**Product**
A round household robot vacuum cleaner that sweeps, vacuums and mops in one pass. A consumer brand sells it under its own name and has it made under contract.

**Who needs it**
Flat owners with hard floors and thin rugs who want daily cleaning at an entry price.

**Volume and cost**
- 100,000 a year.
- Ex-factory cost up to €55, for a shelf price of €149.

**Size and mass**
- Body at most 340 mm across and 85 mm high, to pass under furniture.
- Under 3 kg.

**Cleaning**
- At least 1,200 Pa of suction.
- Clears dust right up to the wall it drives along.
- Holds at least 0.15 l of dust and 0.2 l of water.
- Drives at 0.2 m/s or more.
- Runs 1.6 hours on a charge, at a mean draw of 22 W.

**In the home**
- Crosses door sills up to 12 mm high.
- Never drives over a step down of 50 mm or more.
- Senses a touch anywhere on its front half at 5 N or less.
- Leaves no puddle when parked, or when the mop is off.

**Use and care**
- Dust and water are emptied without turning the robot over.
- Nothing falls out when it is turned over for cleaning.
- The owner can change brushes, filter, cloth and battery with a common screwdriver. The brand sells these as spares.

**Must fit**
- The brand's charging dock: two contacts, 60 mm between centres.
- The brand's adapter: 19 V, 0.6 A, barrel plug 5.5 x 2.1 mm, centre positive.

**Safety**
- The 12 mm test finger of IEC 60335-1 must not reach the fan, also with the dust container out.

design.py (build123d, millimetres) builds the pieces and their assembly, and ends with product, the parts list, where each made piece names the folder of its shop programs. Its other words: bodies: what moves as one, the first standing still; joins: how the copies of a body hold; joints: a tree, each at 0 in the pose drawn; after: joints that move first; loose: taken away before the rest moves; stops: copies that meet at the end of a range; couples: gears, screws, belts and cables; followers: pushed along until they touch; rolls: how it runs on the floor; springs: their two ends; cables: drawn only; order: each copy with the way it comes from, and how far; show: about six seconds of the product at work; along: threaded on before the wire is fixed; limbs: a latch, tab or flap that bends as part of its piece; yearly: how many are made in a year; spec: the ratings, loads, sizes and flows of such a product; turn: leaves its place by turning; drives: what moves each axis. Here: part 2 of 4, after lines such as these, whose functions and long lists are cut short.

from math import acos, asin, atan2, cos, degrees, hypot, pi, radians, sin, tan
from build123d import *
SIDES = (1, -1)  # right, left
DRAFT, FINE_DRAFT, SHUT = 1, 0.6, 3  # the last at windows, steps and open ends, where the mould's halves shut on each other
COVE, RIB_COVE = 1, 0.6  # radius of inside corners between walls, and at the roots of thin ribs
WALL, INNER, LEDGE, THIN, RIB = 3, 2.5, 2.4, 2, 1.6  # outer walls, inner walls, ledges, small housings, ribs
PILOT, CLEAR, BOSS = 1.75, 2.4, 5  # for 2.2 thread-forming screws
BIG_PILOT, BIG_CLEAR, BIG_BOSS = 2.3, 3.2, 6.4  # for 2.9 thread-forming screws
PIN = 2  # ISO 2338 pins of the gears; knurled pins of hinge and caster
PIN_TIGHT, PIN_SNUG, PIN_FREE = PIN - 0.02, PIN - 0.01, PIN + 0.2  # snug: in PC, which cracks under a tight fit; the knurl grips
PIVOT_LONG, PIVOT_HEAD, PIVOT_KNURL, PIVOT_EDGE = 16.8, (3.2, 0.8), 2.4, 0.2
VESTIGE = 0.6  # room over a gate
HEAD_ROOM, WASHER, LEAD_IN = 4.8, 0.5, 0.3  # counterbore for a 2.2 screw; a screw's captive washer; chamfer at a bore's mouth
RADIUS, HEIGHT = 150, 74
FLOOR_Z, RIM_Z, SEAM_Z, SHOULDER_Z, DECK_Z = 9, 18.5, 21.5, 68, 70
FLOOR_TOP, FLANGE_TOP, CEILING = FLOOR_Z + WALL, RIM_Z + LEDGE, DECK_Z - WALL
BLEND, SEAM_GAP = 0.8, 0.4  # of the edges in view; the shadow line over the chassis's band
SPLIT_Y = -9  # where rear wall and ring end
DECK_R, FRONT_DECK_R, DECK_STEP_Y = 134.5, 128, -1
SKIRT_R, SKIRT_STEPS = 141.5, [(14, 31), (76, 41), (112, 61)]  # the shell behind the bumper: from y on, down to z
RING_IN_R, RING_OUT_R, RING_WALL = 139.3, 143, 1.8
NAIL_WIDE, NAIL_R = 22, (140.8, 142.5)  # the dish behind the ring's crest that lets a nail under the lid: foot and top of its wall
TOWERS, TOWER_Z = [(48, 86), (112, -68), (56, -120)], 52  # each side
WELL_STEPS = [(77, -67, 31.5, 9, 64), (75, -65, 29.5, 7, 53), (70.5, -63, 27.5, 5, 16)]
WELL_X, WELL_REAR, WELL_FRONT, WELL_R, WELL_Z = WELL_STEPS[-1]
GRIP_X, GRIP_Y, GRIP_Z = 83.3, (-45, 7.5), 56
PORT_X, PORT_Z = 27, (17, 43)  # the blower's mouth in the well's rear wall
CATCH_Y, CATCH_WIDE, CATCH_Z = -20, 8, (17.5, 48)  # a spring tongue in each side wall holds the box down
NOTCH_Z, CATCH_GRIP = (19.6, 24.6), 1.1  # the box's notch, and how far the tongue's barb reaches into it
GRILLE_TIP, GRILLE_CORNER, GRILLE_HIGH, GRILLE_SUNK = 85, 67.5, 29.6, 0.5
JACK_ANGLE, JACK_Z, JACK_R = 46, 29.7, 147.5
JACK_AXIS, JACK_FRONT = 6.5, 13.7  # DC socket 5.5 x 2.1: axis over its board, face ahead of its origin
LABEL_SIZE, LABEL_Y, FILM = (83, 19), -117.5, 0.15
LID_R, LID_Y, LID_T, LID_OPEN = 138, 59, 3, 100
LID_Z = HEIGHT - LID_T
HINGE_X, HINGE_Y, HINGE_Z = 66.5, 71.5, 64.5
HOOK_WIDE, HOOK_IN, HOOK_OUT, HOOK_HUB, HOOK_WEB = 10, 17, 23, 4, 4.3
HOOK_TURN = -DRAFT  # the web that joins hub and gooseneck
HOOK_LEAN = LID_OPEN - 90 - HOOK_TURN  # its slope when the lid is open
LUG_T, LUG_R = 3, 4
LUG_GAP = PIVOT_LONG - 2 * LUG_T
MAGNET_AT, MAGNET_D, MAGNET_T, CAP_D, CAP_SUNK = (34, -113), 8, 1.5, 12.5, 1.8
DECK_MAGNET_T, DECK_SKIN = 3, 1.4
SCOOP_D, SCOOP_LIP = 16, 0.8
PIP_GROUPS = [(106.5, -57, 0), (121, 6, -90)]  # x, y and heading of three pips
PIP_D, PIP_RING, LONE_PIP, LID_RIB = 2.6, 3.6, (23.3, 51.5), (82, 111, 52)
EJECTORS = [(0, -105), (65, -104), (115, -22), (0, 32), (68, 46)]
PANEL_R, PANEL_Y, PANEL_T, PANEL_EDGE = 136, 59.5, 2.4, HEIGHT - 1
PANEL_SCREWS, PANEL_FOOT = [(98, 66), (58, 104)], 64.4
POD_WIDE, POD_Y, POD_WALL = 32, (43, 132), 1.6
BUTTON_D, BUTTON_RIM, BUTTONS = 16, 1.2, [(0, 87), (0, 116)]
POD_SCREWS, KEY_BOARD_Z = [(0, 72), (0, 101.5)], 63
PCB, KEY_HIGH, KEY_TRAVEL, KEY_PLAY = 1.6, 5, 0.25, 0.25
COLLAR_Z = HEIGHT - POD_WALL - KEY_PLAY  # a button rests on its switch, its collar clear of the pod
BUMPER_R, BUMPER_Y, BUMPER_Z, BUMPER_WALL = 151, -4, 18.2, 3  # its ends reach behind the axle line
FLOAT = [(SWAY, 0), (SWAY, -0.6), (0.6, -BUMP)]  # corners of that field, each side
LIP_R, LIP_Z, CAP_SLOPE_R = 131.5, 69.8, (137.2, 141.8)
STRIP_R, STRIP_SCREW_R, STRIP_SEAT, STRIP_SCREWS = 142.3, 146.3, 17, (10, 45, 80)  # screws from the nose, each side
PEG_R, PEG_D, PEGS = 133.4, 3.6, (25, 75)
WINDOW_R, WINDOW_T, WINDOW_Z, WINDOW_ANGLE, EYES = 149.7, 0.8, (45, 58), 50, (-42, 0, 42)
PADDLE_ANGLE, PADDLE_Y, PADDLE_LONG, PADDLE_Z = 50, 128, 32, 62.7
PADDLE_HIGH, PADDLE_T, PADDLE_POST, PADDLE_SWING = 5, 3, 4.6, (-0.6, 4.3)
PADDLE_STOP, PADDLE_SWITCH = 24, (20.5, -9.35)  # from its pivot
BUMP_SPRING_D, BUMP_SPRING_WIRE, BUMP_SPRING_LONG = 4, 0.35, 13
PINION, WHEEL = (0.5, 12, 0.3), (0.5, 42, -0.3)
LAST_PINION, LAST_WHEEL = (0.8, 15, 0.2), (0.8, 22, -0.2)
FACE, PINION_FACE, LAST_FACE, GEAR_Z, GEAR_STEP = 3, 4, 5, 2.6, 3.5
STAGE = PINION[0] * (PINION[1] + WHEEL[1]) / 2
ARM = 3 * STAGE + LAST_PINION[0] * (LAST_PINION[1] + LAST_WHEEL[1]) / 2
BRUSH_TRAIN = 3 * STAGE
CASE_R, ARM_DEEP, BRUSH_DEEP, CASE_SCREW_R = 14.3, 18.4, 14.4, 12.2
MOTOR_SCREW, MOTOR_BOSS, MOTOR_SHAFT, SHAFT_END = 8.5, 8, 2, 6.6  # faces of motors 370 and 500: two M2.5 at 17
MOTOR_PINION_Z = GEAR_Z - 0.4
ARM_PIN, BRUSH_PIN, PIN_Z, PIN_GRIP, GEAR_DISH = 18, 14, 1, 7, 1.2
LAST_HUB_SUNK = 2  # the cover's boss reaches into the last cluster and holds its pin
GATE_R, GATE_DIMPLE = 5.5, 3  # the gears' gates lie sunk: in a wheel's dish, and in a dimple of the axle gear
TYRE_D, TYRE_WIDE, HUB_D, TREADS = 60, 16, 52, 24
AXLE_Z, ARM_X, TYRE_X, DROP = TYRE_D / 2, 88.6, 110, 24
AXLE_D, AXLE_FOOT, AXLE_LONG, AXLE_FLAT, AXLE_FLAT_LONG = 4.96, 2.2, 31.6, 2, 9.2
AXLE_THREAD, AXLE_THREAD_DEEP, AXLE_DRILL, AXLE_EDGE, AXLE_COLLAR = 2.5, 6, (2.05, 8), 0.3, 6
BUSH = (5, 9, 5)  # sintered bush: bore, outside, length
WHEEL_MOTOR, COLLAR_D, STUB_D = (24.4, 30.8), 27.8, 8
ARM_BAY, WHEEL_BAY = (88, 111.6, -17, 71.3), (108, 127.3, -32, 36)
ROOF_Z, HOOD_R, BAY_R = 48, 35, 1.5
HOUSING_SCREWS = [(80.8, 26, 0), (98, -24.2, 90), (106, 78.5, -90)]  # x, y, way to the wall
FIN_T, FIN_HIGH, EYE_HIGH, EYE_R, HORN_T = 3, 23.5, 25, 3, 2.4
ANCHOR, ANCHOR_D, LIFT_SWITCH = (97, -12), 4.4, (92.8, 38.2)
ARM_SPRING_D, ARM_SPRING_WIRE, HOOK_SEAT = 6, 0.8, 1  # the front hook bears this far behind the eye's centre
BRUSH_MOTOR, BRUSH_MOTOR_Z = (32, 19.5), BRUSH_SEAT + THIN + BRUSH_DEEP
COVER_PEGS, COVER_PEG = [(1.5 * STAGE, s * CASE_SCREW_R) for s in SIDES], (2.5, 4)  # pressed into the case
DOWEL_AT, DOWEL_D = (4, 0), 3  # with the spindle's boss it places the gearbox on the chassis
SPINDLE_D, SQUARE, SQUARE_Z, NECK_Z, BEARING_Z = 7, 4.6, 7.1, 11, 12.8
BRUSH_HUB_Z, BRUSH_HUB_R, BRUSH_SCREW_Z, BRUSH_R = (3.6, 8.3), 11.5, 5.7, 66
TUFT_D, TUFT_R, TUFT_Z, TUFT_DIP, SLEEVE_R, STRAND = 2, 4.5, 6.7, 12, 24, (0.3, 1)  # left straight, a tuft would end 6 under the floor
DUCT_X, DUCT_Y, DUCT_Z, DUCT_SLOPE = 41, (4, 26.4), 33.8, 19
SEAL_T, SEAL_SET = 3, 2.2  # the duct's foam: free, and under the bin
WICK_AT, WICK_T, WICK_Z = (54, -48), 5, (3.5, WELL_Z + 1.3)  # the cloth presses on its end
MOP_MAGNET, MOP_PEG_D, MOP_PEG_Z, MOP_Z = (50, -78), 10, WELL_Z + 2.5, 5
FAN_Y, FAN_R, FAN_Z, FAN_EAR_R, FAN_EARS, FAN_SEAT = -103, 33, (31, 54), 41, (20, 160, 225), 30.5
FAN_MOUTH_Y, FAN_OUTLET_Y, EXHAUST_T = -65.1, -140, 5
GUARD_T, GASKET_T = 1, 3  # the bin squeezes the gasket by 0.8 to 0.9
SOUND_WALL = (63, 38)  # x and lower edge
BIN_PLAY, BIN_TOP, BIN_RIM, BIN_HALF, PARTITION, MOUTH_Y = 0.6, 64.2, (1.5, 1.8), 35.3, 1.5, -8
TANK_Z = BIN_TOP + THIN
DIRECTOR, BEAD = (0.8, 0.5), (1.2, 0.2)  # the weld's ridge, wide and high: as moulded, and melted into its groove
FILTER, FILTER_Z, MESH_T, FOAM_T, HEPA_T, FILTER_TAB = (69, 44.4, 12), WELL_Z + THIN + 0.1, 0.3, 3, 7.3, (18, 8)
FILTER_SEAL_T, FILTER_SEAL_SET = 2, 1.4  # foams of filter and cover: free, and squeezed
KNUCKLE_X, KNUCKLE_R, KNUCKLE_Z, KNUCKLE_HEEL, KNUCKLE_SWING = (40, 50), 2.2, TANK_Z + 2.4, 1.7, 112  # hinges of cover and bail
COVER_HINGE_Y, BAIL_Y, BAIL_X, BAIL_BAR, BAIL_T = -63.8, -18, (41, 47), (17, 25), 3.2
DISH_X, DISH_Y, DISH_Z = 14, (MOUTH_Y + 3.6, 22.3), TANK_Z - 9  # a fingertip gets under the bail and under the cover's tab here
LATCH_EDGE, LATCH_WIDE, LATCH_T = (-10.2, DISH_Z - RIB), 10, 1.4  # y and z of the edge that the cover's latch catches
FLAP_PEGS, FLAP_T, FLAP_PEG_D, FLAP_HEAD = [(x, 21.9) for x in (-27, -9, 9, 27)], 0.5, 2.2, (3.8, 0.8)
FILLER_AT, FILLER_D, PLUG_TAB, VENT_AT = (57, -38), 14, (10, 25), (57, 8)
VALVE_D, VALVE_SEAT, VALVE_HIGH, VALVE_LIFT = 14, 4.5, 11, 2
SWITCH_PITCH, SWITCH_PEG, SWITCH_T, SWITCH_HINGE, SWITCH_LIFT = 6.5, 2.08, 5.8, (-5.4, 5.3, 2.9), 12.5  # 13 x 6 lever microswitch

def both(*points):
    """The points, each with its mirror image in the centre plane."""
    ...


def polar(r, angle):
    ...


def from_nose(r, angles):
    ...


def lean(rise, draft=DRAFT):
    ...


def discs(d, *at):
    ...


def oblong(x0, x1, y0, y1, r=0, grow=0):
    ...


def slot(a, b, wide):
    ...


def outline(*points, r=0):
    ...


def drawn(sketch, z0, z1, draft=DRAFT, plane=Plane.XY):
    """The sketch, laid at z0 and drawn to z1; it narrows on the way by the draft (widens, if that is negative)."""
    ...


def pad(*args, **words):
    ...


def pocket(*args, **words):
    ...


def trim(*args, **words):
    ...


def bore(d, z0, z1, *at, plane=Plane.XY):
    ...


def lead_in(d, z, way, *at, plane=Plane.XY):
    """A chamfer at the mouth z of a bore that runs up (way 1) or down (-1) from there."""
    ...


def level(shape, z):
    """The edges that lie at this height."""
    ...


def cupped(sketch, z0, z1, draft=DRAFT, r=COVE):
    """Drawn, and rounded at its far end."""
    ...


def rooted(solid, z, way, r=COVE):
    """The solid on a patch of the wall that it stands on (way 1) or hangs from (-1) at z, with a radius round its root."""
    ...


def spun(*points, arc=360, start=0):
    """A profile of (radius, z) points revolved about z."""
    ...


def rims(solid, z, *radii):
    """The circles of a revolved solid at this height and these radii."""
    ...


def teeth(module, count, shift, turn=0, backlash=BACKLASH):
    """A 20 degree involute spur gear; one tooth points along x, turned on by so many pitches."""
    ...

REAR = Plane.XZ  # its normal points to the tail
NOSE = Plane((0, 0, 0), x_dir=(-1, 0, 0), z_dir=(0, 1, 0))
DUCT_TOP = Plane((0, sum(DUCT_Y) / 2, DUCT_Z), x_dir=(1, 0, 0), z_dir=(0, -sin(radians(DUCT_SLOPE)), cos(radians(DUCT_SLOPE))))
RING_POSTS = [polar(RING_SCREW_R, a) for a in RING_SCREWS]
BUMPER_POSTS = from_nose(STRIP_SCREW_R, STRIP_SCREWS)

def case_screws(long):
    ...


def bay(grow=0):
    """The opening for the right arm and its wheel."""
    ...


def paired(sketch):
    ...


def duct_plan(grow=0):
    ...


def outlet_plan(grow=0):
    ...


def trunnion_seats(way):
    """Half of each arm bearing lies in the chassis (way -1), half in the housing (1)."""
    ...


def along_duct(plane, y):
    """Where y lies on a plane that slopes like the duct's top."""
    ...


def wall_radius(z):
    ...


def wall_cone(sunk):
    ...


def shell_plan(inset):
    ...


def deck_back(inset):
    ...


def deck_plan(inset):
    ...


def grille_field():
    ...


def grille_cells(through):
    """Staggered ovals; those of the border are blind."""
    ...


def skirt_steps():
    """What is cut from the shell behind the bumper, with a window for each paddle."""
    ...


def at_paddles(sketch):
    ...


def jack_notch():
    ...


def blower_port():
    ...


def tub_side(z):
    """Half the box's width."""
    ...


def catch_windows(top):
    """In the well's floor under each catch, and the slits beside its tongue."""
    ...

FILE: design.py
def make_upper_shell():
    tops = [DECK_Z] + [step[-1] for step in WELL_STEPS]
    key_seat, ledge = KEY_BOARD_Z + PCB, SHOULDER_Z - LEDGE
    edge, low = tub_side(NOTCH_Z[0]), NOTCH_Z[0] + 0.05
    barb = outline((edge + 1, low - 1), (edge - CATCH_GRIP, low + CATCH_GRIP), (edge - CATCH_GRIP, low + CATCH_GRIP + 0.5), (edge + 1, NOTCH_Z[1]))
    with BuildPart() as shell:
        pad(shell_plan(0), SEAM_Z, SHOULDER_Z)
        pad(deck_plan(0), SHOULDER_Z, DECK_Z, 0)
        for wide, back, narrow, z0, z1, draft in ((RADIUS, oblong(-160, 160, -160, SPLIT_Y - WALL), SKIRT_R, SEAM_Z, ledge, DRAFT),
                                                  (DECK_R, deck_back(WALL), FRONT_DECK_R, ledge, CEILING, 0)):
            add(cupped(discs(2 * (wide - WALL)), z0, z1, draft) & drawn(back, z0, z1, draft), mode=Mode.SUBTRACT)  # rounded first, then trimmed
            add(cupped(discs(2 * (narrow - WALL)), z0, z1, draft), mode=Mode.SUBTRACT)
        for step in skirt_steps():
            add(step, mode=Mode.SUBTRACT)

        # the stepped well, with a finger recess on each side
        for (x, rear, front, r, floor), top in zip(WELL_STEPS, tops):
            pad(oblong(-x, x, rear, front, r, INNER), top, floor - INNER)
            fillet(shell.edges(Select.NEW).group_by(Axis.Z)[0], COVE)
        add(rooted(drawn(oblong(-GRIP_X, GRIP_X, *GRIP_Y, 0.5, INNER), DECK_Z, GRIP_Z - INNER), CEILING, -1))
        for (x, rear, front, r, floor), top in zip(WELL_STEPS, tops):
            pocket(oblong(-x, x, rear, front, r), top, floor)
            fillet(shell.edges(Select.LAST).group_by(Axis.Z)[-1], BLEND)
        fillet(level(shell.part, WELL_Z), COVE)
        pocket(oblong(-GRIP_X, GRIP_X, *GRIP_Y, 0.5), DECK_Z, GRIP_Z)
        pocket(duct_plan(0.3), WELL_Z - INNER, WELL_Z + COVE, 0)
        add(blower_port(), mode=Mode.SUBTRACT)
        bore(MOP_PEG_D + 0.6, WELL_Z - INNER, WELL_Z, *both(WICK_AT))

        # the box's two catches, which hold 8 N each
        add(catch_windows(CATCH_Z[0]), mode=Mode.SUBTRACT)
        pad(paired(barb), -CATCH_Y - CATCH_WIDE / 2 + 0.5, -CATCH_Y + CATCH_WIDE / 2 - 0.5, 0, REAR)

        # under the deck
        pad(paired(oblong(SOUND_WALL[0], SOUND_WALL[0] + 2, -RADIUS, -77)) & shell_plan(WALL - 0.4), SHOULDER_Z, SOUND_WALL[1], FINE_DRAFT)  # walls beside the blower
        pad(paired(oblong(SOUND_WALL[0] + 1, 126, -80, -80 + RIB) + oblong(88, 88 + RIB, -117, -79)), SHOULDER_Z, 54, FINE_DRAFT)
        pad(discs(BIG_BOSS, *both(*TOWERS)), TOWER_Z, SHOULDER_Z, -DRAFT)
        pocket(discs(BIG_PILOT + 0.08, *both(*TOWERS)), TOWER_Z, CEILING, FINE_DRAFT)
        pad(discs(BOSS + 4.4, *both(*PANEL_SCREWS)), PANEL_FOOT - THIN, SHOULDER_Z, -DRAFT)
        pocket(discs(BOSS + 0.4, *both(*PANEL_SCREWS)), PANEL_FOOT, DECK_Z, -DRAFT)
        bore(CLEAR, PANEL_FOOT - THIN, PANEL_FOOT, *both(*PANEL_SCREWS))
        pad(discs(BOSS + 3.6, *POD_SCREWS), key_seat, SHOULDER_Z, -DRAFT)
        pocket(discs(BOSS + 0.4, *POD_SCREWS), key_seat, DECK_Z, -DRAFT)
        bore(12, CEILING, DECK_Z, *BUTTONS)
        pad(discs(MAGNET_D + 3, *both(MAGNET_AT)), DECK_Z - DECK_SKIN - DECK_MAGNET_T, SHOULDER_Z, 0)
        bore(MAGNET_D + 0.15, DECK_Z - DECK_SKIN - DECK_MAGNET_T, DECK_Z - DECK_SKIN, *both(MAGNET_AT))
        bore(CLEAR, SHOULDER_Z - LEDGE, SHOULDER_Z, *RING_POSTS)
        bore(HEAD_ROOM, SHOULDER_Z - LEDGE, SHOULDER_Z - THIN, *RING_POSTS)
        x, y = LIFT_SWITCH  # ribs keep the lift switches on their pegs
        pad(paired(oblong(x - 3, x + 3, y + 0.8, y + 2.6)), SHOULDER_Z - 0.5, ROOF_Z + SWITCH_T + 0.2, FINE_DRAFT)
        with Locations(*from_nose(PEG_R, PEGS)):  # the bumper's pegs float in these, and stop at their edges
            pocket(offset(outline(*FLOAT, *[(-x, y) for x, y in FLOAT[::-1]]), PEG_D / 2, mode=Mode.PRIVATE), ledge - COVE, SHOULDER_Z, 0)

        # posts, stops and seats of the bumper's paddles, springs and switches
        foot, seat, (x, y) = PADDLE_Z - PADDLE_HIGH / 2 - 0.2, -PADDLE_T / 2 - BUMP_SPRING_LONG, PADDLE_SWITCH
        pad(at_paddles(discs(PADDLE_POST)), ledge, foot, FINE_DRAFT)
        pad(at_paddles(discs(PADDLE_POST + 2.4)), ledge, PADDLE_Z + PADDLE_HIGH / 2 + 0.2, 0)
        pocket(at_paddles(discs(PILOT)), foot, CEILING + 0.1, 0)
        pad(at_paddles(discs(3, (PADDLE_STOP, PADDLE_T / 2 + 1.5 - lean(PADDLE_STOP, PADDLE_SWING[0])))), ledge, foot, FINE_DRAFT)
        pad(at_paddles(oblong(PADDLE_LONG - 4, PADDLE_LONG + 4, seat - RIB, seat + 4) - oblong(PADDLE_LONG - 2.3, PADDLE_LONG + 2.3, seat - 0.05, seat + 5)), CEILING, foot, FINE_DRAFT)
        pad(at_paddles(oblong(x - 5, x + 5, y - 1.2, y + 1.2)), CEILING, PADDLE_Z + SWITCH_T / 2, 0)
        pad(at_paddles(discs(SWITCH_PEG, *[(x + s * SWITCH_PITCH / 2, y) for s in SIDES])), PADDLE_Z + SWITCH_T / 2, foot, 0)

        gap, lugs = LUG_GAP / 2, LUG_GAP / 2 + LUG_T + 0.4
        pocket(paired(oblong(HINGE_X - gap, HINGE_X + gap, HINGE_Y - HOOK_OUT - 2.5, HINGE_Y)
                      + oblong(HINGE_X - lugs - 0.5, HINGE_X + lugs + 0.5, HINGE_Y - LUG_R - 1, HINGE_Y + LUG_R + 1)), CEILING, DECK_Z, 0)
        add(jack_notch(), mode=Mode.SUBTRACT)
        with Locations(Rot(0, 0, JACK_ANGLE)):
            pocket(oblong(-5, 5, -JACK_R - 0.4, -RADIUS + 5), SEAM_Z, JACK_Z + JACK_AXIS + 0.3, 0)  # clears the socket

        pocket(oblong(-LABEL_SIZE[0] / 2, LABEL_SIZE[0] / 2, LABEL_Y - LABEL_SIZE[1] / 2, LABEL_Y + LABEL_SIZE[1] / 2, 2, 0.2), DECK_Z, DECK_Z - FILM, 0)

        # exhaust grille
        add(drawn(grille_field(), RADIUS - 35, RADIUS + 1, 0, REAR) - wall_cone(GRILLE_SUNK), mode=Mode.SUBTRACT)
        add(drawn(grille_cells(False), RADIUS - 35, RADIUS + 1, 0, REAR) - wall_cone(2 * GRILLE_SUNK), mode=Mode.SUBTRACT)
        pocket(grille_cells(True), RADIUS - 20, RADIUS + 1, 0, REAR)
    return shell.part


def ring_ends():
    return drawn(oblong(-160, 160, SPLIT_Y - 1, 160), SHOULDER_Z, HEIGHT, -SHUT)


def make_top_ring():
    edge, under = wall_radius(SHOULDER_Z), HEIGHT - RING_WALL
    foot = DECK_R + 0.1
    with BuildPart() as ring:
        add(spun((foot, SHOULDER_Z), (foot, DECK_Z), (RING_IN_R, HEIGHT), (RING_OUT_R, HEIGHT), (edge, SHOULDER_Z + 0.5), (edge, SHOULDER_Z),
                 (edge - 2.2, SHOULDER_Z), (RING_OUT_R - 0.7, under), (RING_IN_R + 0.7, under), (foot + RING_WALL, DECK_Z - 0.8), (foot + RING_WALL, SHOULDER_Z)))
        fillet(rims(ring.part, HEIGHT, RING_IN_R, RING_OUT_R), BLEND)
        add(ring_ends(), mode=Mode.SUBTRACT)
        tail = lambda grow: drawn(oblong(-NAIL_WIDE / 2, NAIL_WIDE / 2, -RADIUS, 0, grow=grow), HEIGHT, SHOULDER_Z, 20)
        add(tail(THIN) & spun((foot + 1, SHOULDER_Z), (foot + 1, DECK_Z), (RING_IN_R, under + 0.5), (RING_OUT_R + 0.7, under), (NAIL_R[0] + 1.2, SHOULDER_Z)))
        add(tail(0) & spun((foot - 1, DECK_Z), (NAIL_R[0], DECK_Z), (NAIL_R[1], HEIGHT), (foot - 1, HEIGHT)), mode=Mode.SUBTRACT)
        pad(discs(BOSS - 0.6, *RING_POSTS), SHOULDER_Z, under + 0.5, -DRAFT)
        bore(PILOT, SHOULDER_Z, HEIGHT - 1, *RING_POSTS)
    return ring.part


def pod_plan(grow=0):
    return slot((0, POD_Y[0] + POD_WIDE / 2), (0, POD_Y[1] - POD_WIDE / 2), POD_WIDE + 2 * grow)


def make_front_panel():
    under, lug = HEIGHT - PANEL_T, (LUG_GAP + LUG_T) / 2
    with BuildPart() as panel:
        add(spun((0, under), (PANEL_R - 2, under), (PANEL_R, PANEL_EDGE), (PANEL_R, HEIGHT), (0, HEIGHT)))
        pad(discs(2 * FRONT_DECK_R - 2) - discs(2 * FRONT_DECK_R - 4.6), under, DECK_Z, 0)
        pad(discs(2 * PANEL_R - 4) & oblong(-160, 160, 0, PANEL_Y + 1.6), under, DECK_Z, 0)
        rest = lambda y: (y, HINGE_Z + HOOK_WEB - HOOK_HUB + (HINGE_Y - y) * tan(radians(HOOK_LEAN)) + lean(HOOK_WIDE, FINE_DRAFT))
        stops = drawn(paired(oblong(HINGE_X - HOOK_WIDE / 2, HINGE_X + HOOK_WIDE / 2, PANEL_Y - 1, PANEL_Y + 4.6)), under, HINGE_Z, FINE_DRAFT)
        add(stops & drawn(outline((LID_Y - 1, HEIGHT), rest(LID_Y - 1), rest(HINGE_Y), (HINGE_Y, HEIGHT)), -160, 160, 0, Plane.YZ))  # for the open lid's arms
        pocket(oblong(-160, 160, -160, PANEL_Y), HEIGHT, HINGE_Z, -FINE_DRAFT)
        fillet(panel.edges().filter_by(Axis.X).group_by(Axis.Z)[-1], BLEND)
        pocket(pod_plan(0.3), HEIGHT, DECK_Z, -FINE_DRAFT)
        pocket(oblong(-POD_WIDE / 2 - 4, POD_WIDE / 2 + 4, PANEL_Y - 1, PANEL_Y + 24), HEIGHT, HEIGHT - 0.5, 0)  # bezel beside the pod
        pad(discs(BOSS, *both(*PANEL_SCREWS)), PANEL_FOOT, under, -DRAFT)
        bore(PILOT, PANEL_FOOT, under, *both(*PANEL_SCREWS))
        with Locations(*both((HINGE_X - lug, HINGE_Y), (HINGE_X + lug, HINGE_Y))):
            pad(oblong(-LUG_T / 2, LUG_T / 2, -LUG_R, LUG_R), under, HINGE_Z - 3.5, FINE_DRAFT)
        for s in SIDES:
            bore(PIN_TIGHT, s * (HINGE_X - PIVOT_LONG / 2), s * (HINGE_X + PIVOT_LONG / 2), (HINGE_Y, HINGE_Z), plane=Plane.YZ)
            lead_in(PIN_TIGHT, s * (HINGE_X + PIVOT_LONG / 2), -s, (HINGE_Y, HINGE_Z), plane=Plane.YZ)
    return panel.part


def make_button_pod():
    with BuildPart() as pod:
        pad(pod_plan(), DECK_Z, HEIGHT)
        chamfer(pod.edges().group_by(Axis.Z)[-1], 0.5)
        pocket(pod_plan(-POD_WALL), DECK_Z, HEIGHT - POD_WALL)
        pad(discs(BOSS, *POD_SCREWS), KEY_BOARD_Z + PCB, HEIGHT - POD_WALL, -DRAFT)
        bore(PILOT, KEY_BOARD_Z + PCB, HEIGHT - POD_WALL - 0.5, *POD_SCREWS)
        bore(BUTTON_D + 0.4, HEIGHT - POD_WALL, HEIGHT, *BUTTONS)
    return pod.part


def make_button():  # translucent: a lamp on the board lights it
    with BuildPart() as button:
        pad(discs(BUTTON_D), COLLAR_Z, HEIGHT)
        fillet(button.edges().group_by(Axis.Z)[-1], 0.4)
        pad(discs(BUTTON_D + 2 * BUTTON_RIM), COLLAR_Z - 1, COLLAR_Z, 0)
        pocket(discs(BUTTON_D - 2.6), COLLAR_Z - 1, HEIGHT - 1.3)
        pad(discs(2.2), HEIGHT - 1.3, KEY_BOARD_Z + PCB + KEY_HIGH)
    return button.part


def hook_window(grow=0):
    """The inside of a gooseneck, about the hinge's axis."""
    return discs(2 * (HOOK_IN + grow)) & (Rot(0, 0, HOOK_TURN) * oblong(-30, HOOK_HUB - HOOK_WEB + grow, -30, 30))


def make_hinge_arm():
    """A ribbed gooseneck about the hinge's axis; it is moulded on the lid."""
    rise = LID_Z - HINGE_Z
    with BuildPart() as arm:
        lower = discs(2 * HOOK_OUT) & oblong(-30, 30, -30, 0) & (Rot(0, 0, HOOK_TURN) * oblong(-30, HOOK_HUB, -30, 30))
        root = outline((-HOOK_OUT, 0), (0, 0), (-HOOK_IN + 1, rise + 0.5), (-HOOK_OUT - 1, rise + 0.5))
        pad(lower + root, -HOOK_WIDE / 2, HOOK_WIDE / 2, 0, Plane.YZ)
        pocket(hook_window(), HOOK_WIDE / 2, -HOOK_WIDE / 2, FINE_DRAFT, Plane.YZ)
        pad(discs(2 * HOOK_HUB), HOOK_WIDE / 2, -HOOK_WIDE / 2, -FINE_DRAFT, Plane.YZ)
        trim(oblong(-HOOK_WIDE / 2, HOOK_WIDE / 2, -40, 40), rise + 0.5, -HOOK_OUT - 1, FINE_DRAFT)
        for y0, y1 in ((-30, -12.5), (-11, HOOK_HUB - HOOK_WEB)):  # two grooves, parted by a cross rib and an ejector's pad
            grooves = drawn(paired(oblong(0.7, HOOK_WIDE / 2 - 1.5, y0, y1)) - discs(4.6, (0, -5.6)), -HOOK_OUT - 1, rise, FINE_DRAFT)
            web = discs(2 * HOOK_IN + 2 * LEDGE) + outline((-HOOK_IN - LEDGE, 0), (0, 0), (0, rise + 1), (-HOOK_IN - LEDGE - 0.3, rise + 1))
            add(grooves - drawn(web, -HOOK_WIDE, HOOK_WIDE, 0, Plane.YZ), mode=Mode.SUBTRACT)
        bore(PIN_FREE, -HOOK_WIDE, HOOK_WIDE, (0, 0), plane=Plane.YZ)
    return arm.part


def make_lid():
    """Drawn shut."""
    arm = make_hinge_arm()
    pips = [(x + dx, y + dy) for x, y, way in PIP_GROUPS for dx, dy in (polar(PIP_RING, way + 180 * (way != 0) + a) for a in (0, 120, 240))]
    with BuildPart() as lid:
        add(spun((0, LID_Z), (LID_R - 5, LID_Z), (LID_R, HEIGHT - 0.9), (LID_R, HEIGHT), (0, HEIGHT)))
        pocket(outline((LID_Y, HEIGHT), (LID_Y, HEIGHT - 0.3), (LID_Y - 2, LID_Z), (160, LID_Z), (160, HEIGHT)), -160, 160, 0, Plane.YZ)
        pocket(discs(POD_WIDE + 2.4, (0, POD_Y[0] + POD_WIDE / 2)), HEIGHT, LID_Z, -10)
        pocket(discs(SCOOP_D + 2.4, (0, -LID_R - 1)), LID_Z, HEIGHT - SCOOP_LIP, 30)  # finger scoop, open at the edge
        bore(11, LID_Z, LID_Z + 0.15, *both(*EJECTORS))
        pad(discs(PIP_D, *both(*pips)), LID_Z, DECK_Z, 20)  # the lid rests on these
        pad(discs(PIP_D - 0.6, *both(LONE_PIP)), LID_Z, LID_Z - 0.8, 20)
        pad(paired(slot((LID_RIB[0], LID_RIB[2]), LID_RIB[1:], 1.2)), LID_Z, LID_Z - 0.8, 0)
        with BuildSketch(Plane.XY.offset(LID_Z - 0.8)):
            SlotArc(Edge.make_three_point_arc((-44, -125.3), (0, -115), (44, -125.3)), 1.2)
        extrude(amount=1.2)
        pad(discs(CAP_D + 2.6, *both(MAGNET_AT)), LID_Z, LID_Z - 0.5, 20)  # seats of the magnets' caps
        bore(CAP_D + 0.15, DECK_Z, LID_Z + CAP_SUNK, *both(MAGNET_AT))
        add(Pos(HINGE_X, HINGE_Y, HINGE_Z) * arm)
        add(Pos(-HINGE_X, HINGE_Y, HINGE_Z) * arm.mirror(Plane.YZ))
    return lid.part


def make_magnet_cap():
    face = DECK_Z + 0.25
    with BuildPart() as cap:
        pad(discs(CAP_D), LID_Z + CAP_SUNK - VESTIGE, face, 0)  # its magnet seats it in the lid
        bore(MAGNET_D + 0.15, LID_Z + CAP_SUNK, LID_Z + CAP_SUNK - MAGNET_T)
        pad(discs(1.4, *[polar(4.3, a) for a in (60, 180, 300)]), face, DECK_Z + 0.05, 20)
    return cap.part


# ---------------------------------------------------------------- bumper

def bumper_inside():
    return drawn(discs(2 * (BUMPER_R - BUMPER_WALL)), BUMPER_Z, SHOULDER_Z, -FINE_DRAFT)


def window_field():
    half = (WINDOW_R + WINDOW_T) * sin(radians(WINDOW_ANGLE)) + 0.3
    return oblong(-half, half, *WINDOW_Z, grow=0.1)


def make_bumper():
    eye_z = sum(WINDOW_Z) / 2
    with BuildPart() as bumper:
        pad(discs(2 * BUMPER_R), BUMPER_Z, SHOULDER_Z, FINE_DRAFT)
        add(bumper_inside(), mode=Mode.SUBTRACT)
        pocket(oblong(-160, 160, -160, BUMPER_Y), BUMPER_Z, SHOULDER_Z, -FINE_DRAFT)
        pad(discs(BOSS, *BUMPER_POSTS), BUMPER_Z, BUMPER_Z + 7)
        bore(PILOT, BUMPER_Z, BUMPER_Z + 6, *BUMPER_POSTS)
        add(drawn(window_field(), 80, RADIUS + 5, 0, NOSE) - drawn(discs(2 * WINDOW_R), BUMPER_Z, SHOULDER_Z, 0), mode=Mode.SUBTRACT)
        with Locations(*[(WINDOW_R * sin(radians(a)), 0, 0) for a in EYES]):
            pocket(oblong(-2.5, 2.5, eye_z - 3, eye_z + 3, 1), 80, RADIUS + 5, 0, NOSE)
    return bumper.part


CAP_EDGE, CAP_Z = BUMPER_R - lean(SHOULDER_Z - BUMPER_Z, FINE_DRAFT), SHOULDER_Z + 0.1


def cap_ends():
    end, corner = BUMPER_Y + 0.5, DECK_R + 1.5
    behind = outline((160, -160), (160, end), (corner, end), (corner - 7, end + 7.5), (7 - corner, end + 7.5), (-corner, end), (-160, end), (-160, -160))
    return drawn(behind, SHOULDER_Z - 1.5, HEIGHT, -SHUT)


def make_bumper_cap():
    edge, under, slide = CAP_EDGE, HEIGHT - RING_WALL, CAP_Z
    tongue = BUMPER_R - BUMPER_WALL + 0.4
    with BuildPart() as cap:
        add(spun((LIP_R, slide), (LIP_R, LIP_Z), (CAP_SLOPE_R[0], LIP_Z), (CAP_SLOPE_R[1], HEIGHT), (RING_OUT_R + 1.3, HEIGHT), (edge, SHOULDER_Z + 0.5), (edge, SHOULDER_Z),
                 (tongue, SHOULDER_Z), (tongue, SHOULDER_Z - 1.5), (tongue - 1.2, SHOULDER_Z - 1.5), (tongue - 1.2, SHOULDER_Z + 0.8),
                 (RING_OUT_R + 0.6, under), (CAP_SLOPE_R[1] + 0.7, under), (CAP_SLOPE_R[0] + 0.7, slide)))
        fillet(cap.edges().group_by(Axis.Z)[-1], BLEND)
        fillet(rims(cap.part, LIP_Z, CAP_SLOPE_R[0]) + level(cap.part, under), COVE)
        add(cap_ends(), mode=Mode.SUBTRACT)
        pad(discs(PEG_D, *from_nose(PEG_R, PEGS)), slide, SHOULDER_Z - LEDGE + 0.1, 0)
    return cap.part


def make_bumper_strip():
    with BuildPart() as strip:
        pad((discs(2 * BUMPER_R) - discs(2 * STRIP_R)) & oblong(-160, 160, BUMPER_Y, 160), BUMPER_Z, BUMPER_Z - THIN, 4)
        bore(CLEAR, BUMPER_Z, BUMPER_Z - THIN, *BUMPER_POSTS)
        bore(HEAD_ROOM, STRIP_SEAT, BUMPER_Z - THIN, *BUMPER_POSTS)  # the heads clear a sill of 15
    return strip.part


def make_bumper_window():  # lets infrared through
    with BuildPart() as window:
        add(spun((WINDOW_R, WINDOW_Z[0]), (WINDOW_R + WINDOW_T, WINDOW_Z[0]), (WINDOW_R + WINDOW_T, WINDOW_Z[1]), (WINDOW_R, WINDOW_Z[1]),
                 arc=2 * WINDOW_ANGLE, start=90 - WINDOW_ANGLE))
    return window.part


def make_spring(outer, wire, fitted):
    with BuildPart() as spring:
        pad(discs(outer) - discs(outer - 2 * wire), 0, fitted, 0)
    return spring.part


def make_bump_paddle():  # its pivot is z; turned over, it serves the left side
    half, reach = PADDLE_T / 2, BUMPER_R - BUMPER_WALL + lean(PADDLE_Z - BUMPER_Z, FINE_DRAFT) - PADDLE_Y - 0.02
    nose = slot((PADDLE_LONG, 0), (PADDLE_LONG, reach - half), PADDLE_T)
    shape = discs(PADDLE_POST + 4) + oblong(0, PADDLE_LONG + 2.6, -half, half) + nose
    with BuildPart() as paddle:
        for s in SIDES:
            pad(shape, 0, s * PADDLE_HIGH / 2, FINE_DRAFT)
        pad(discs(BUMP_SPRING_D - 1.2, (PADDLE_LONG, 0)), half - 0.5, half + 8, 2, REAR)  # the spring sits on this rod
        bore(PADDLE_POST + 0.2, -PADDLE_HIGH / 2, PADDLE_HIGH / 2)
        for s in SIDES:
            lead_in(PADDLE_POST + 0.2, s * PADDLE_HIGH / 2, -s)
    return paddle.part


def make_bumper_spring():
    return make_spring(BUMP_SPRING_D, BUMP_SPRING_WIRE, BUMP_SPRING_LONG)


# ---------------------------------------------------------------- gearboxes: the motor's face is z = 0, the train runs along x

def case_plan(long, grow=0):
    return slot((0, 0), (long, 0), 2 * (CASE_R + grow))


def gear_case(long, deep, pins, pegs=()):
    """Features that arm and brush cases share."""
    screws = [*case_screws(long), *pegs]
    pad(case_plan(long), deep, 0)
    add(cupped(case_plan(long, -THIN), deep, THIN), mode=Mode.SUBTRACT)
    pad(discs(BOSS - 0.4, *screws), deep, deep - 1, 0)
    inside = drawn(case_plan(long, -THIN / 2), deep, 0)
    add(drawn(discs(BOSS - 0.4, *screws), deep, 0, -FINE_DRAFT) & inside)
    pad(discs(BOSS - 0.4, *screws), deep, 0, FINE_DRAFT)
    for k in range(pins):
        axis, top = ((k + 1) * STAGE, 0), GEAR_Z + k * GEAR_STEP + GEAR_DISH - 0.2
        pad(discs(4.2, axis), top, THIN, -FINE_DRAFT)
        bore(PIN_TIGHT, PIN_Z, deep, axis)
        pocket(discs(PIN_TIGHT, axis), PIN_Z + PIN_GRIP, deep, -FINE_DRAFT)  # a deeper bore has draft beyond its grip
        lead_in(PIN_TIGHT, top, -1, axis)
    pocket(discs(PILOT + 0.05, *screws), deep, THIN + 1, FINE_DRAFT)
    for peg in pegs:
        bore(COVER_PEG[0] - 0.08, deep, deep - COVER_PEG[1] - 0.5, peg)
        lead_in(COVER_PEG[0] - 0.08, deep, -1, peg)
    bore(MOTOR_BOSS + 0.1, 0, THIN)
    lead_in(MOTOR_BOSS + 0.1, 0, 1)
    bore(2.8, 0, THIN, (0, MOTOR_SCREW), (0, -MOTOR_SCREW))
    bore(6.4, THIN, THIN + COVE, (0, MOTOR_SCREW), (0, -MOTOR_SCREW))  # flat seats for the screws' washers


def gear_cover(long, deep, tops, pin, pegs=()):
    """Features that arm and brush covers share; tops: where each cluster ends."""
    screws = case_screws(long)
    pad(case_plan(long) + discs(BOSS, *screws, *pegs), deep, deep + THIN, 0)
    pad(case_plan(long, -THIN - 0.15) - case_plan(long, -THIN - 1.15) - discs(BOSS + 1, *screws, *pegs), deep, deep - 1, 0)  # spigot
    for k, top in enumerate(tops):
        if top + 0.4 < deep:
            pad(discs(4.2, ((k + 1) * STAGE, 0)), top + 0.2, deep, -FINE_DRAFT)
        pocket(discs(PIN + 0.05, ((k + 1) * STAGE, 0)), PIN_Z + pin + 0.3, top, -FINE_DRAFT)
        lead_in(PIN + 0.15, min(top + 0.2, deep), 1, ((k + 1) * STAGE, 0))
    for peg in pegs:
        pad(discs(COVER_PEG[0], peg), deep, deep - COVER_PEG[1], 0)
    bore(CLEAR, deep, deep + THIN, *screws)


def bush_seat(floor, mouth):
    """Straight where it grips, with a lead-in; the axle's collar and gear keep both bushes in."""
    seat, end = discs(BUSH[1] - 0.06, (ARM, 0)), floor + (mouth - floor) * 0.56
    pocket(seat, floor, end, 0)
    pocket(seat, end, mouth, -3)


CLUSTER_TOPS = [GEAR_Z + k * GEAR_STEP + FACE + PINION_FACE for k in range(2)]
LAST_Z = GEAR_Z + 3 * GEAR_STEP


def make_arm_case(side):
    up = -side
    with BuildPart() as case:
        gear_case(ARM, ARM_DEEP, 3)
        pad(discs(COLLAR_D) - discs(WHEEL_MOTOR[0] + 0.3), 0, -4.6, FINE_DRAFT)  # inner trunnion, round the motor
        pad(discs(BUSH[1] + 3.6, (ARM, 0)), THIN + BUSH[2], THIN, -DRAFT)
        fillet(case.edges(Select.LAST).group_by(Axis.Z)[0], COVE)
        bush_seat(THIN, THIN + BUSH[2])
        pad(oblong(-FIN_T / 2, FIN_T / 2, up * (CASE_R - 1), up * FIN_HIGH), ARM_DEEP, 0, FINE_DRAFT)  # stops the arm and trips the lift switch
        eye = (EYE_R - FIN_T / 2, up * EYE_HIGH)
        pad(discs(2 * EYE_R, eye), ARM_DEEP, ARM_DEEP - HORN_T, FINE_DRAFT)
        bore(2.2, 0, ARM_DEEP, (eye[0] + 0.3, eye[1]))  # for the spring's hook
    return case.part


def make_right_arm_case():
    return make_arm_case(1)


def make_left_arm_case():
    return make_arm_case(-1)


def make_arm_cover():
    face = ARM_DEEP + THIN
    with BuildPart() as cover:
        gear_cover(ARM, ARM_DEEP, [*CLUSTER_TOPS, LAST_Z + LAST_FACE - LAST_HUB_SUNK], ARM_PIN)
        pad(discs(STUB_D + 3), face, ARM_BAY[1] - ARM_X - 0.4, 0)
        pad(discs(STUB_D), face, ARM_BAY[1] - ARM_X + THIN + 0.4, FINE_DRAFT)  # outer trunnion
        pocket(discs(STUB_D - 3), ARM_DEEP, ARM_BAY[1] - ARM_X + 0.6)
        pad(discs(BUSH[1] + 3.8, (ARM, 0)), face, ARM_DEEP + BUSH[2] + 1)
        bush_seat(ARM_DEEP + BUSH[2], ARM_DEEP)
        bore(BUSH[0] + 0.8, ARM_DEEP, ARM_DEEP + BUSH[2] + 1, (ARM, 0))
    return cover.part


def make_brush_case():
    with BuildPart() as case:
        gear_case(BRUSH_TRAIN, BRUSH_DEEP, 2, COVER_PEGS)
        pad(discs(3.4, (BRUSH_TRAIN, 0)), THIN, GEAR_Z + 2 * GEAR_STEP + 3, FINE_DRAFT)  # steadies the output gear from within
    return case.part

def make_brush_cover():
    end, top, axis = BRUSH_MOTOR_Z - BEARING_Z, GEAR_Z + 2 * GEAR_STEP + FACE + 0.2, (BRUSH_TRAIN, 0)
    with BuildPart() as cover:
        gear_cover(BRUSH_TRAIN, BRUSH_DEEP, CLUSTER_TOPS, BRUSH_PIN, COVER_PEGS)
        pad(discs(DOWEL_D, DOWEL_AT), BRUSH_DEEP + THIN, BRUSH_DEEP + THIN + 3)
        pad(discs(SPINDLE_D + 4, axis), BRUSH_DEEP, end, FINE_DRAFT)
        pad(discs(SPINDLE_D + 4, axis), BRUSH_DEEP, top, FINE_DRAFT)
        pocket(discs(SPINDLE_D + 0.2, axis), top, end, FINE_DRAFT)
        lead_in(SPINDLE_D + 0.2, top, 1, axis)
    return cover.part


def make_motor_pinion():
    end = SHAFT_END - MOTOR_PINION_Z
    with BuildPart() as pinion:
        pad(teeth(*PINION), 0, PINION_FACE, 0)
        pad(discs(MOTOR_SHAFT + 2.2), PINION_FACE, end + 1)  # its cap stops it on the shaft's end
        bore(MOTOR_SHAFT, 0, end)
        lead_in(MOTOR_SHAFT, 0, 1)
    return pinion.part


def make_cluster(pinion, face, cored=0):
    with BuildPart() as cluster:
        pad(teeth(*WHEEL, turn=0.5), 0, FACE, 0)
        pad(teeth(*pinion), FACE, FACE + face, 0)
        pocket(discs(16), 0, GEAR_DISH, 5)
        bore(PIN_FREE, 0, FACE + face)
        lead_in(PIN_FREE, GEAR_DISH, 1)
        if cored:
            pocket(discs(7.8) - discs(4.8), FACE + face, FACE + face - cored)
            bore(6, FACE + face, FACE + face - LAST_HUB_SUNK)
    return cluster.part


def make_cluster_gear():
    return make_cluster(PINION, PINION_FACE)


def make_last_cluster():
    return make_cluster(LAST_PINION, LAST_FACE + GEAR_STEP - FACE, LAST_FACE)


def make_axle_gear():
    with BuildPart() as gear:
        pad(teeth(*LAST_WHEEL, turn=0.5), 0, LAST_FACE, 0)
        pocket(discs(12) - discs(9), LAST_FACE, LAST_FACE / 2, 5)
        bore(AXLE_D - 0.08, 0, LAST_FACE)  # on the axle's knurl, against its collar
        lead_in(AXLE_D - 0.08, 0, 1)
        pocket(discs(GATE_DIMPLE, (GATE_R, 0)), 0, GEAR_DISH, 10)
    return gear.part


def make_brush_gear():
    top = BRUSH_MOTOR_Z - GEAR_Z - 2 * GEAR_STEP
    shoulder, end = top - NECK_Z, top - SQUARE_Z
    with BuildPart() as gear:
        pad(teeth(*WHEEL, turn=0.5), 0, FACE, 0)
        pad(discs(SPINDLE_D), FACE, shoulder, FINE_DRAFT)
        pad(oblong(-SQUARE / 2, SQUARE / 2, -SQUARE / 2, SQUARE / 2, 0.6), shoulder, end, 0)
        pocket(discs(16) - discs(SPINDLE_D), 0, GEAR_DISH, 5)
        pocket(discs(3.5), 0, end - 7)
        bore(PILOT, end, end - 5.5)
    return gear.part


COLLAR_SPAN = (THIN + BUSH[2] + 0.3 - AXLE_FOOT, LAST_Z - AXLE_FOOT)  # on the axle, from the inner bush to the gear


def make_axle():
    with BuildPart() as axle:
        pad(discs(AXLE_D), 0, AXLE_LONG, 0)
        chamfer(axle.edges().filter_by(GeomType.CIRCLE), AXLE_EDGE)
        pad(discs(AXLE_COLLAR), *COLLAR_SPAN, 0)
        pocket(paired(oblong(AXLE_FLAT, AXLE_D, -AXLE_D, AXLE_D)), AXLE_LONG, AXLE_LONG - AXLE_FLAT_LONG, 0)
        bore(AXLE_THREAD, AXLE_LONG, AXLE_LONG - AXLE_THREAD_DEEP)  # M2.5
        bore(AXLE_DRILL[0], AXLE_LONG, AXLE_LONG - AXLE_DRILL[1])
    return axle.part


HUB_SEAT = ARM_X + AXLE_FOOT + AXLE_LONG - TYRE_X  # the axle's end, from the wheel's inner face


def hub_outside():
    """The rim, with a bead that keys the tyre."""
    r, mid = HUB_D / 2, TYRE_WIDE / 2
    return spun((0, 0), (r - 0.15, 0), (r, mid - 1.5), (r + 0.9, mid - 1), (r + 1, mid), (r + 0.9, mid + 1), (r, mid + 1.5), (r - 0.15, TYRE_WIDE), (0, TYRE_WIDE))


def make_wheel_hub():
    web, foot = TYRE_WIDE - THIN, HUB_SEAT - AXLE_FLAT_LONG + 0.2
    with BuildPart() as hub:
        add(hub_outside())
        add(cupped(discs(HUB_D - 4), 0, web), mode=Mode.SUBTRACT)
        add(rooted(drawn(discs(9.6), foot, web, -DRAFT), web, -1))
        with PolarLocations(0, 6):
            pad(oblong(4, HUB_D / 2 - 1.5, -0.55, 0.55), foot + 2, web, -FINE_DRAFT)
        pocket(discs(AXLE_D + 0.04) - paired(oblong(AXLE_FLAT + 0.03, AXLE_D, -AXLE_D, AXLE_D)), HUB_SEAT, foot, -FINE_DRAFT)
        lead_in(AXLE_D + 0.2, foot, 1)
        bore(2.8, HUB_SEAT, TYRE_WIDE)
        bore(6.4, web, TYRE_WIDE)
    return hub.part


def make_tyre():
    mid, r = TYRE_WIDE / 2, TYRE_D / 2
    with BuildPart() as tyre:
        add(spun((0, 0), (r - 1, 0), (r - 0.1, 1.2), (r, mid), (r - 0.1, TYRE_WIDE - 1.2), (r - 1, TYRE_WIDE), (0, TYRE_WIDE)))
        for edge, start in ((0, 0), (TYRE_WIDE, 180 / TREADS)):  # two staggered rows of tread
            with PolarLocations(0, TREADS, start):
                pocket(oblong(r - 1.5, r + 1, -1.3, 1.3), edge, mid + (0.6 if edge else -0.6))
        add(hub_outside(), mode=Mode.SUBTRACT)
    return tyre.part


def wheel_hood(grow=0):
    hood = drawn(oblong(*WHEEL_BAY[:2], -RADIUS, RADIUS, grow=grow), AXLE_Z, DECK_Z) & drawn(discs(2 * (HOOD_R - THIN + grow), (0, AXLE_Z)), 100, 135, 0, Plane.YZ)
    return hood.fillet(COVE + grow, hood.edges().filter_by(GeomType.ELLIPSE)) & drawn(bay(grow), AXLE_Z, DECK_Z)


def fin_window():
    """Its ends stop the arm."""
    back = ARM - (ROOF_Z - AXLE_Z) * tan(radians(DROP)) - FIN_T / 2 / cos(radians(DROP))
    return drawn(oblong(ARM_X - 0.3, ARM_X + ARM_DEEP + 0.7, back, ARM + FIN_T / 2), ROOF_Z - THIN - COVE, ROOF_Z, 0)


def make_wheel_housing(side):
    ears = [(x, y) for x, y, way in HOUSING_SCREWS]
    with BuildPart() as housing:
        add(cupped(bay(THIN), AXLE_Z, ROOF_Z))
        add(wheel_hood(THIN))
        for x, y, way in HOUSING_SCREWS:
            pad(Pos(x, y) * Rot(0, 0, way) * (discs(8) + oblong(0, 6, -4, 4)), AXLE_Z, AXLE_Z + LEDGE)
        for room in (cupped(bay(), AXLE_Z, ROOF_Z - THIN), wheel_hood(), trunnion_seats(1), fin_window()):
            add(room, mode=Mode.SUBTRACT)
        pad(discs(BIG_BOSS, ANCHOR), AXLE_Z + EYE_HIGH - 3.2, ROOF_Z, -DRAFT)
        pad(discs(ANCHOR_D, ANCHOR), ROOF_Z, AXLE_Z + EYE_HIGH + 1, FINE_DRAFT)  # the spring's hook lies round it, under the screw's flange
        bore(PILOT, AXLE_Z + EYE_HIGH + 1, ROOF_Z + 0.5, ANCHOR)
        with Locations(LIFT_SWITCH):
            pad(discs(SWITCH_PEG, *both((SWITCH_PITCH / 2, 0))), ROOF_Z, ROOF_Z + 5, 0)
        bore(BIG_CLEAR, AXLE_Z, AXLE_Z + LEDGE, *ears)
        if side < 0:
            mirror(about=Plane.YZ, mode=Mode.REPLACE)
    return housing.part


def make_right_wheel_housing():
    return make_wheel_housing(1)


def make_left_wheel_housing():
    return make_wheel_housing(-1)


def arm_spring_ends(side):
    """From the hook behind the anchor to the hook in the eye."""
    anchor = Vector(side * ANCHOR[0], ANCHOR[1], AXLE_Z + EYE_HIGH)
    eye = Vector(side * (ARM_X + ARM_DEEP - HORN_T / 2), ARM - EYE_R + FIN_T / 2, AXLE_Z + EYE_HIGH)
    way = (eye - anchor).normalized()
    return anchor - way * (ANCHOR_D + ARM_SPRING_WIRE) / 2, eye - way * HOOK_SEAT


ARM_SPRING_LONG = (arm_spring_ends(1)[1] - arm_spring_ends(1)[0]).length


def make_arm_spring():
    return make_spring(ARM_SPRING_D, ARM_SPRING_WIRE, ARM_SPRING_LONG)


TUFT_TURNS = [Rot(0, 0, a) for a in (0, 120, 240)]
TUFT_HOLE = Pos(TUFT_R, 0, TUFT_Z) * Rot(0, 90 + TUFT_DIP, 0)


def make_brush_hub(drilled=True):  # a dome that rides over edges, its screw sunk; three lugs that hold the soft tufts stand out of it
    low, top = BRUSH_HUB_Z
    lug = outline((0, low), (BRUSH_HUB_R - 0.8, low), (BRUSH_HUB_R - 0.1, low + 0.7), (BRUSH_HUB_R, top), (0, top))
    with BuildPart() as hub:
        add(spun((0, low), (5, low), (BRUSH_HUB_R - 1, top - 1), (BRUSH_HUB_R - 0.9, top), (0, top)))
        with Locations(*TUFT_TURNS):
            add(drawn(lug, -3, 3, 0, REAR) & drawn(oblong(-1, RADIUS, -2, 2), top, low, 5))
        pad(discs(SPINDLE_D + 2.4), top, NECK_Z)
        pocket(oblong(-SQUARE / 2, SQUARE / 2, -SQUARE / 2, SQUARE / 2, 0.4, 0.03), NECK_Z, SQUARE_Z, 0)
        pocket(oblong(-SQUARE / 2, SQUARE / 2, -SQUARE / 2, SQUARE / 2, 0.4, LEAD_IN), NECK_Z, NECK_Z - LEAD_IN - 0.1, 45)
        bore(HEAD_ROOM, low, BRUSH_SCREW_Z)
        bore(CLEAR, low, SQUARE_Z)
        if drilled:
            with Locations(*[turn * TUFT_HOLE for turn in TUFT_TURNS]):
                bore(TUFT_D, 0, BRUSH_HUB_R)
    return hub.part


def make_felt_washer():  # 2 thick, squeezed to 1.8
    with BuildPart() as washer:
        pad(discs(13) - discs(SPINDLE_D - 0.1), 0, 2, 0)
    return washer.part


# ---------------------------------------------------------------- air path, bin and tank

def mouth_plan(inset=0):
    half = (PORT_Z[1] - PORT_Z[0]) / 2
    return oblong(1 - PORT_X + inset, PORT_X - 1 - inset, inset - half, half - inset, 2)


def make_fan_guard():  # keeps fingers out of the blower while the bin is out
    with BuildPart() as guard:
        pad(mouth_plan(), 0, GUARD_T, 0)
        with GridLocations(7.5, 10, 6, 2):  # bars and crossbar are 2 wide
            pocket(oblong(-2.75, 2.75, -4, 4, 1), 0, GUARD_T, 0)
    return guard.part


def make_fan_gasket():
    with BuildPart() as gasket:
        pad(mouth_plan() - mouth_plan(4), 0, GASKET_T, 0)
    return gasket.part


def make_exhaust_foam():  # open-cell
    half = (FAN_Z[1] - FAN_Z[0]) / 2
    with BuildPart() as foam:
        pad(oblong(-22, 22, -half, half, 2), 0, EXHAUST_T, 0)
    return foam.part


def tub_plan(grow=0):
    """What fits the well's lowest step, drawn at the height of the box's rim."""
    return oblong(-WELL_X, WELL_X, WELL_REAR, WELL_FRONT, WELL_R, lean(BIN_TOP - WELL_STEPS[1][-1]) - BIN_PLAY + grow)


def top_plan():
    x, rear, front, r, ledge = WELL_STEPS[0]
    half = tub_side(BIN_TOP) + BIN_RIM[0]
    return oblong(-half, half, rear + 0.8, front - 0.8, r - 0.8)


def dust_mouth(grow=0):
    return oblong(-BIN_HALF, BIN_HALF, WELL_REAR + BIN_PLAY + THIN - 0.2, MOUTH_Y, 2, grow)


def weld_plan(wide):
    """The seam: round the rim and along both partitions."""
    middle = BIN_HALF + PARTITION / 2
    across = paired(oblong(middle - wide / 2, middle + wide / 2, -RADIUS, RADIUS)) & tub_plan(-0.8)
    return tub_plan(wide / 2 - 0.8) - tub_plan(-wide / 2 - 0.8) + across


def inlet_room(grow=0):
    """The bin's floor rises over the duct."""
    rising = drawn(oblong(-DUCT_X, DUCT_X, DUCT_Y[0], 45, 1, 1 + grow), WELL_Z, BIN_TOP)
    return rising - drawn(oblong(-60, 60, -30, 50), SEAL_SET + grow, 50, 0, DUCT_TOP)


def catch_notch():
    return oblong(CATCH_Y - CATCH_WIDE / 2 - 0.5, CATCH_Y + CATCH_WIDE / 2 + 0.5, *NOTCH_Z)


def bin_outlet():
    return oblong(5 - PORT_X, PORT_X - 5, PORT_Z[0] + 4, PORT_Z[1] - 4, 2)


FILTER_Y = WELL_REAR + BIN_PLAY + THIN + lean(WELL_STEPS[1][-1] - FILTER_Z) + FILTER_SEAL_SET  # the foot of the filter's back; it leans with the wall


FLAP_PLANE = DUCT_TOP.offset(SEAL_SET + THIN)


def make_dust_bin(formed=True):
    """Formed: the flap's pegs are staked, and the weld's ridge is melted."""
    floor, wall, lips = WELL_Z + THIN, BIN_HALF + PARTITION, FILTER_Y + FILTER[2]
    notch = tub_side(NOTCH_Z[0]) - CATCH_GRIP - 0.2
    with BuildPart() as dust_bin:
        pad(tub_plan(), BIN_TOP, WELL_Z)
        chamfer(dust_bin.edges().group_by(Axis.Z)[0], 1.2)  # slides past the blower's gasket and the well's catches
        front = tub_plan().bounding_box().max.Y
        pad(paired(oblong(54, 56.4, front - 1.8, front + BIN_PLAY - 0.1)), BIN_TOP, floor + 2)  # ribs hold it back against that gasket
        pad(tub_plan(BIN_RIM[0]), BIN_TOP, BIN_TOP - BIN_RIM[1], 0)  # the welder's anvil bears under this rim
        partitions = drawn(paired(oblong(BIN_HALF, wall, -90, 60)), BIN_TOP, WELL_Z, -FINE_DRAFT)
        for room in (drawn(tub_plan(-THIN), BIN_TOP, floor) - inlet_room(THIN) - partitions).solids():
            seat = [e for face in room.faces().filter_by(FLAP_PLANE) for e in face.edges() if abs(e.center().X) < BIN_HALF]  # the flap lies flat up to these
            add(room.fillet(COVE, [e for e in room.edges() if e not in level(room, BIN_TOP) + seat]), mode=Mode.SUBTRACT)
        recess = inlet_room()
        add(recess.fillet(COVE, recess.faces().filter_by(DUCT_TOP).edges()), mode=Mode.SUBTRACT)
        pocket(outlet_plan(0.5), WELL_Z, BIN_TOP, 0)
        for px, py in FLAP_PEGS:
            spot_on_flap = FLAP_PLANE.from_local_coords((px, along_duct(FLAP_PLANE, py), FLAP_T))
            upset = FLAP_HEAD[1] * (FLAP_HEAD[0] / FLAP_PEG_D) ** 2
            pad(discs(FLAP_PEG_D, (px, py)), spot_on_flap.Z - 1.5, spot_on_flap.Z + (0.4 if formed else upset), 0)
            if formed:
                pad(discs(FLAP_HEAD[0], (px, along_duct(FLAP_PLANE, py))), FLAP_T, FLAP_T + FLAP_HEAD[1], 0, FLAP_PLANE)
        pad(paired(oblong(BIN_HALF - 4, BIN_HALF + 0.5, lips, lips + 2)), floor, FILTER_Z + 32, FINE_DRAFT)  # rails of the filter
        pocket(bin_outlet(), -WELL_REAR + 1, -WELL_REAR - 4, 0, REAR)
        pad(paired(oblong(notch - RIB, notch + 0.5, CATCH_Y - CATCH_WIDE / 2 - THIN, CATCH_Y + CATCH_WIDE / 2 + THIN)), floor, NOTCH_Z[1] + RIB)
        for s in SIDES:
            pocket(catch_notch(), s * notch, s * WELL_X, 0, Plane.YZ)
        pad(discs(VALVE_D + 3.6, *both(WICK_AT)), floor, WELL_Z + VALVE_SEAT + 1)
        fillet(dust_bin.edges(Select.LAST).group_by(Axis.Z)[0], COVE)
        bore(VALVE_D - 0.3, WELL_Z, WELL_Z + VALVE_SEAT, *both(WICK_AT))
        bore(VALVE_D - 2, WELL_Z, WELL_Z + VALVE_SEAT + 1, *both(WICK_AT))
        lead_in(VALVE_D - 0.3, WELL_Z, 1, *both(WICK_AT))
        if formed:
            pad(weld_plan(BEAD[0]), BIN_TOP, BIN_TOP + BEAD[1], 0)
        else:
            pad(weld_plan(DIRECTOR[0]), BIN_TOP, BIN_TOP + DIRECTOR[1], 30)  # energy director
    return dust_bin.part


KNUCKLE_AXES = [(y, KNUCKLE_Z) for y in (COVER_HINGE_Y, BAIL_Y)]
LUG_X = (KNUCKLE_X[1] + 0.4, KNUCKLE_X[0] + PIVOT_LONG)


def dish_plan(grow=0):
    return oblong(-DISH_X, DISH_X, *DISH_Y, 4, grow)


def make_tank_top():  # closes both water chambers, and carries the cover and the bail
    (edge_y, edge_z), spigot = LATCH_EDGE, tub_plan(-THIN - 0.1) & paired(oblong(BIN_HALF + PARTITION + 0.15, 90, -90, 60))
    gusset = outline((edge_y, edge_z), (DISH_Y[0] - 0.5, edge_z), (DISH_Y[0] - 0.5, BIN_TOP), (MOUTH_Y, BIN_TOP))
    with BuildPart() as cover:
        pad(top_plan(), BIN_TOP, TANK_Z, 0)
        add(rooted(drawn(dish_plan(RIB), BIN_TOP, edge_z), BIN_TOP, -1))
        pocket(weld_plan(BEAD[0] + 0.1) + (dust_mouth(BEAD[0]) - oblong(-DISH_X, DISH_X, MOUTH_Y - 1, 0)), BIN_TOP, BIN_TOP + BEAD[1], 0)  # the weld's groove, open toward the mouth
        pad(spigot - offset(spigot, -1.3, mode=Mode.PRIVATE), BIN_TOP, BIN_TOP - 1.5, 0)  # locates the weld
        pocket(dust_mouth(), BIN_TOP, TANK_Z, -DRAFT)
        with GridLocations(LATCH_WIDE / 2 - 0.8, 0, 3, 1):  # the cover's latch catches under these ribs
            add(drawn(gusset, -1, 1, 0, Plane.YZ) & drawn(oblong(-0.8, 0.8, -RADIUS, 0), BIN_TOP, edge_z, FINE_DRAFT))
        add(cupped(dish_plan(), TANK_Z, DISH_Z), mode=Mode.SUBTRACT)
        bore(FILLER_D, BIN_TOP, TANK_Z, *both(FILLER_AT))
        bore(2, BIN_TOP, TANK_Z, *both(VENT_AT))
        bore(1.3, BIN_TOP, TANK_Z, *both(*[(VENT_AT[0], VENT_AT[1] + s * 2.6) for s in SIDES]))  # air comes in here, under the umbrella
        for y, z in KNUCKLE_AXES:
            pad(paired(oblong(*LUG_X, y - 2.4, y + 2.4)), TANK_Z, z + KNUCKLE_R, FINE_DRAFT)
        for s in SIDES:
            bore(PIN_SNUG, s * LUG_X[0], s * LUG_X[1], *KNUCKLE_AXES, plane=Plane.YZ)
            lead_in(PIN_SNUG, s * LUG_X[1], -s, *KNUCKLE_AXES, plane=Plane.YZ)
    return cover.part


def knuckles(y, start):
    """A pair of hinge eyes, from x = start outward; their heels stop them on the tank's top."""
    section = Pos(y, KNUCKLE_Z) * (discs(2 * KNUCKLE_R) + outline((0, 0), (0, KNUCKLE_R), (-KNUCKLE_HEEL, KNUCKLE_R), (0.1 - KNUCKLE_R, 0)))
    for s in SIDES:
        pad(section, s * start, s * KNUCKLE_X[1], 0, Plane.YZ)
        bore(PIN_FREE, s * (KNUCKLE_X[0] - 0.4), s * KNUCKLE_X[1], (y, KNUCKLE_Z), plane=Plane.YZ)
        lead_in(PIN_FREE, s * KNUCKLE_X[1], -s, (y, KNUCKLE_Z), plane=Plane.YZ)


def make_bail():  # drawn folded
    (inner, outer), (near, far) = BAIL_X, BAIL_BAR
    hoop = (oblong(-outer, outer, -RADIUS, far, 16) - oblong(-inner, inner, -RADIUS - 10, near, 10))
    with BuildPart() as bail:
        pad(hoop & oblong(-outer, outer, BAIL_Y + KNUCKLE_R + 0.4, far), TANK_Z, TANK_Z + BAIL_T, 0)
        pad(paired(oblong(inner, outer, BAIL_Y, BAIL_Y + 2 * KNUCKLE_R)), KNUCKLE_Z - KNUCKLE_R + 0.2, TANK_Z + BAIL_T, 0)
        knuckles(BAIL_Y, KNUCKLE_X[0])
    return bail.part


LATCH_FACE = LATCH_EDGE[0] - 0.2
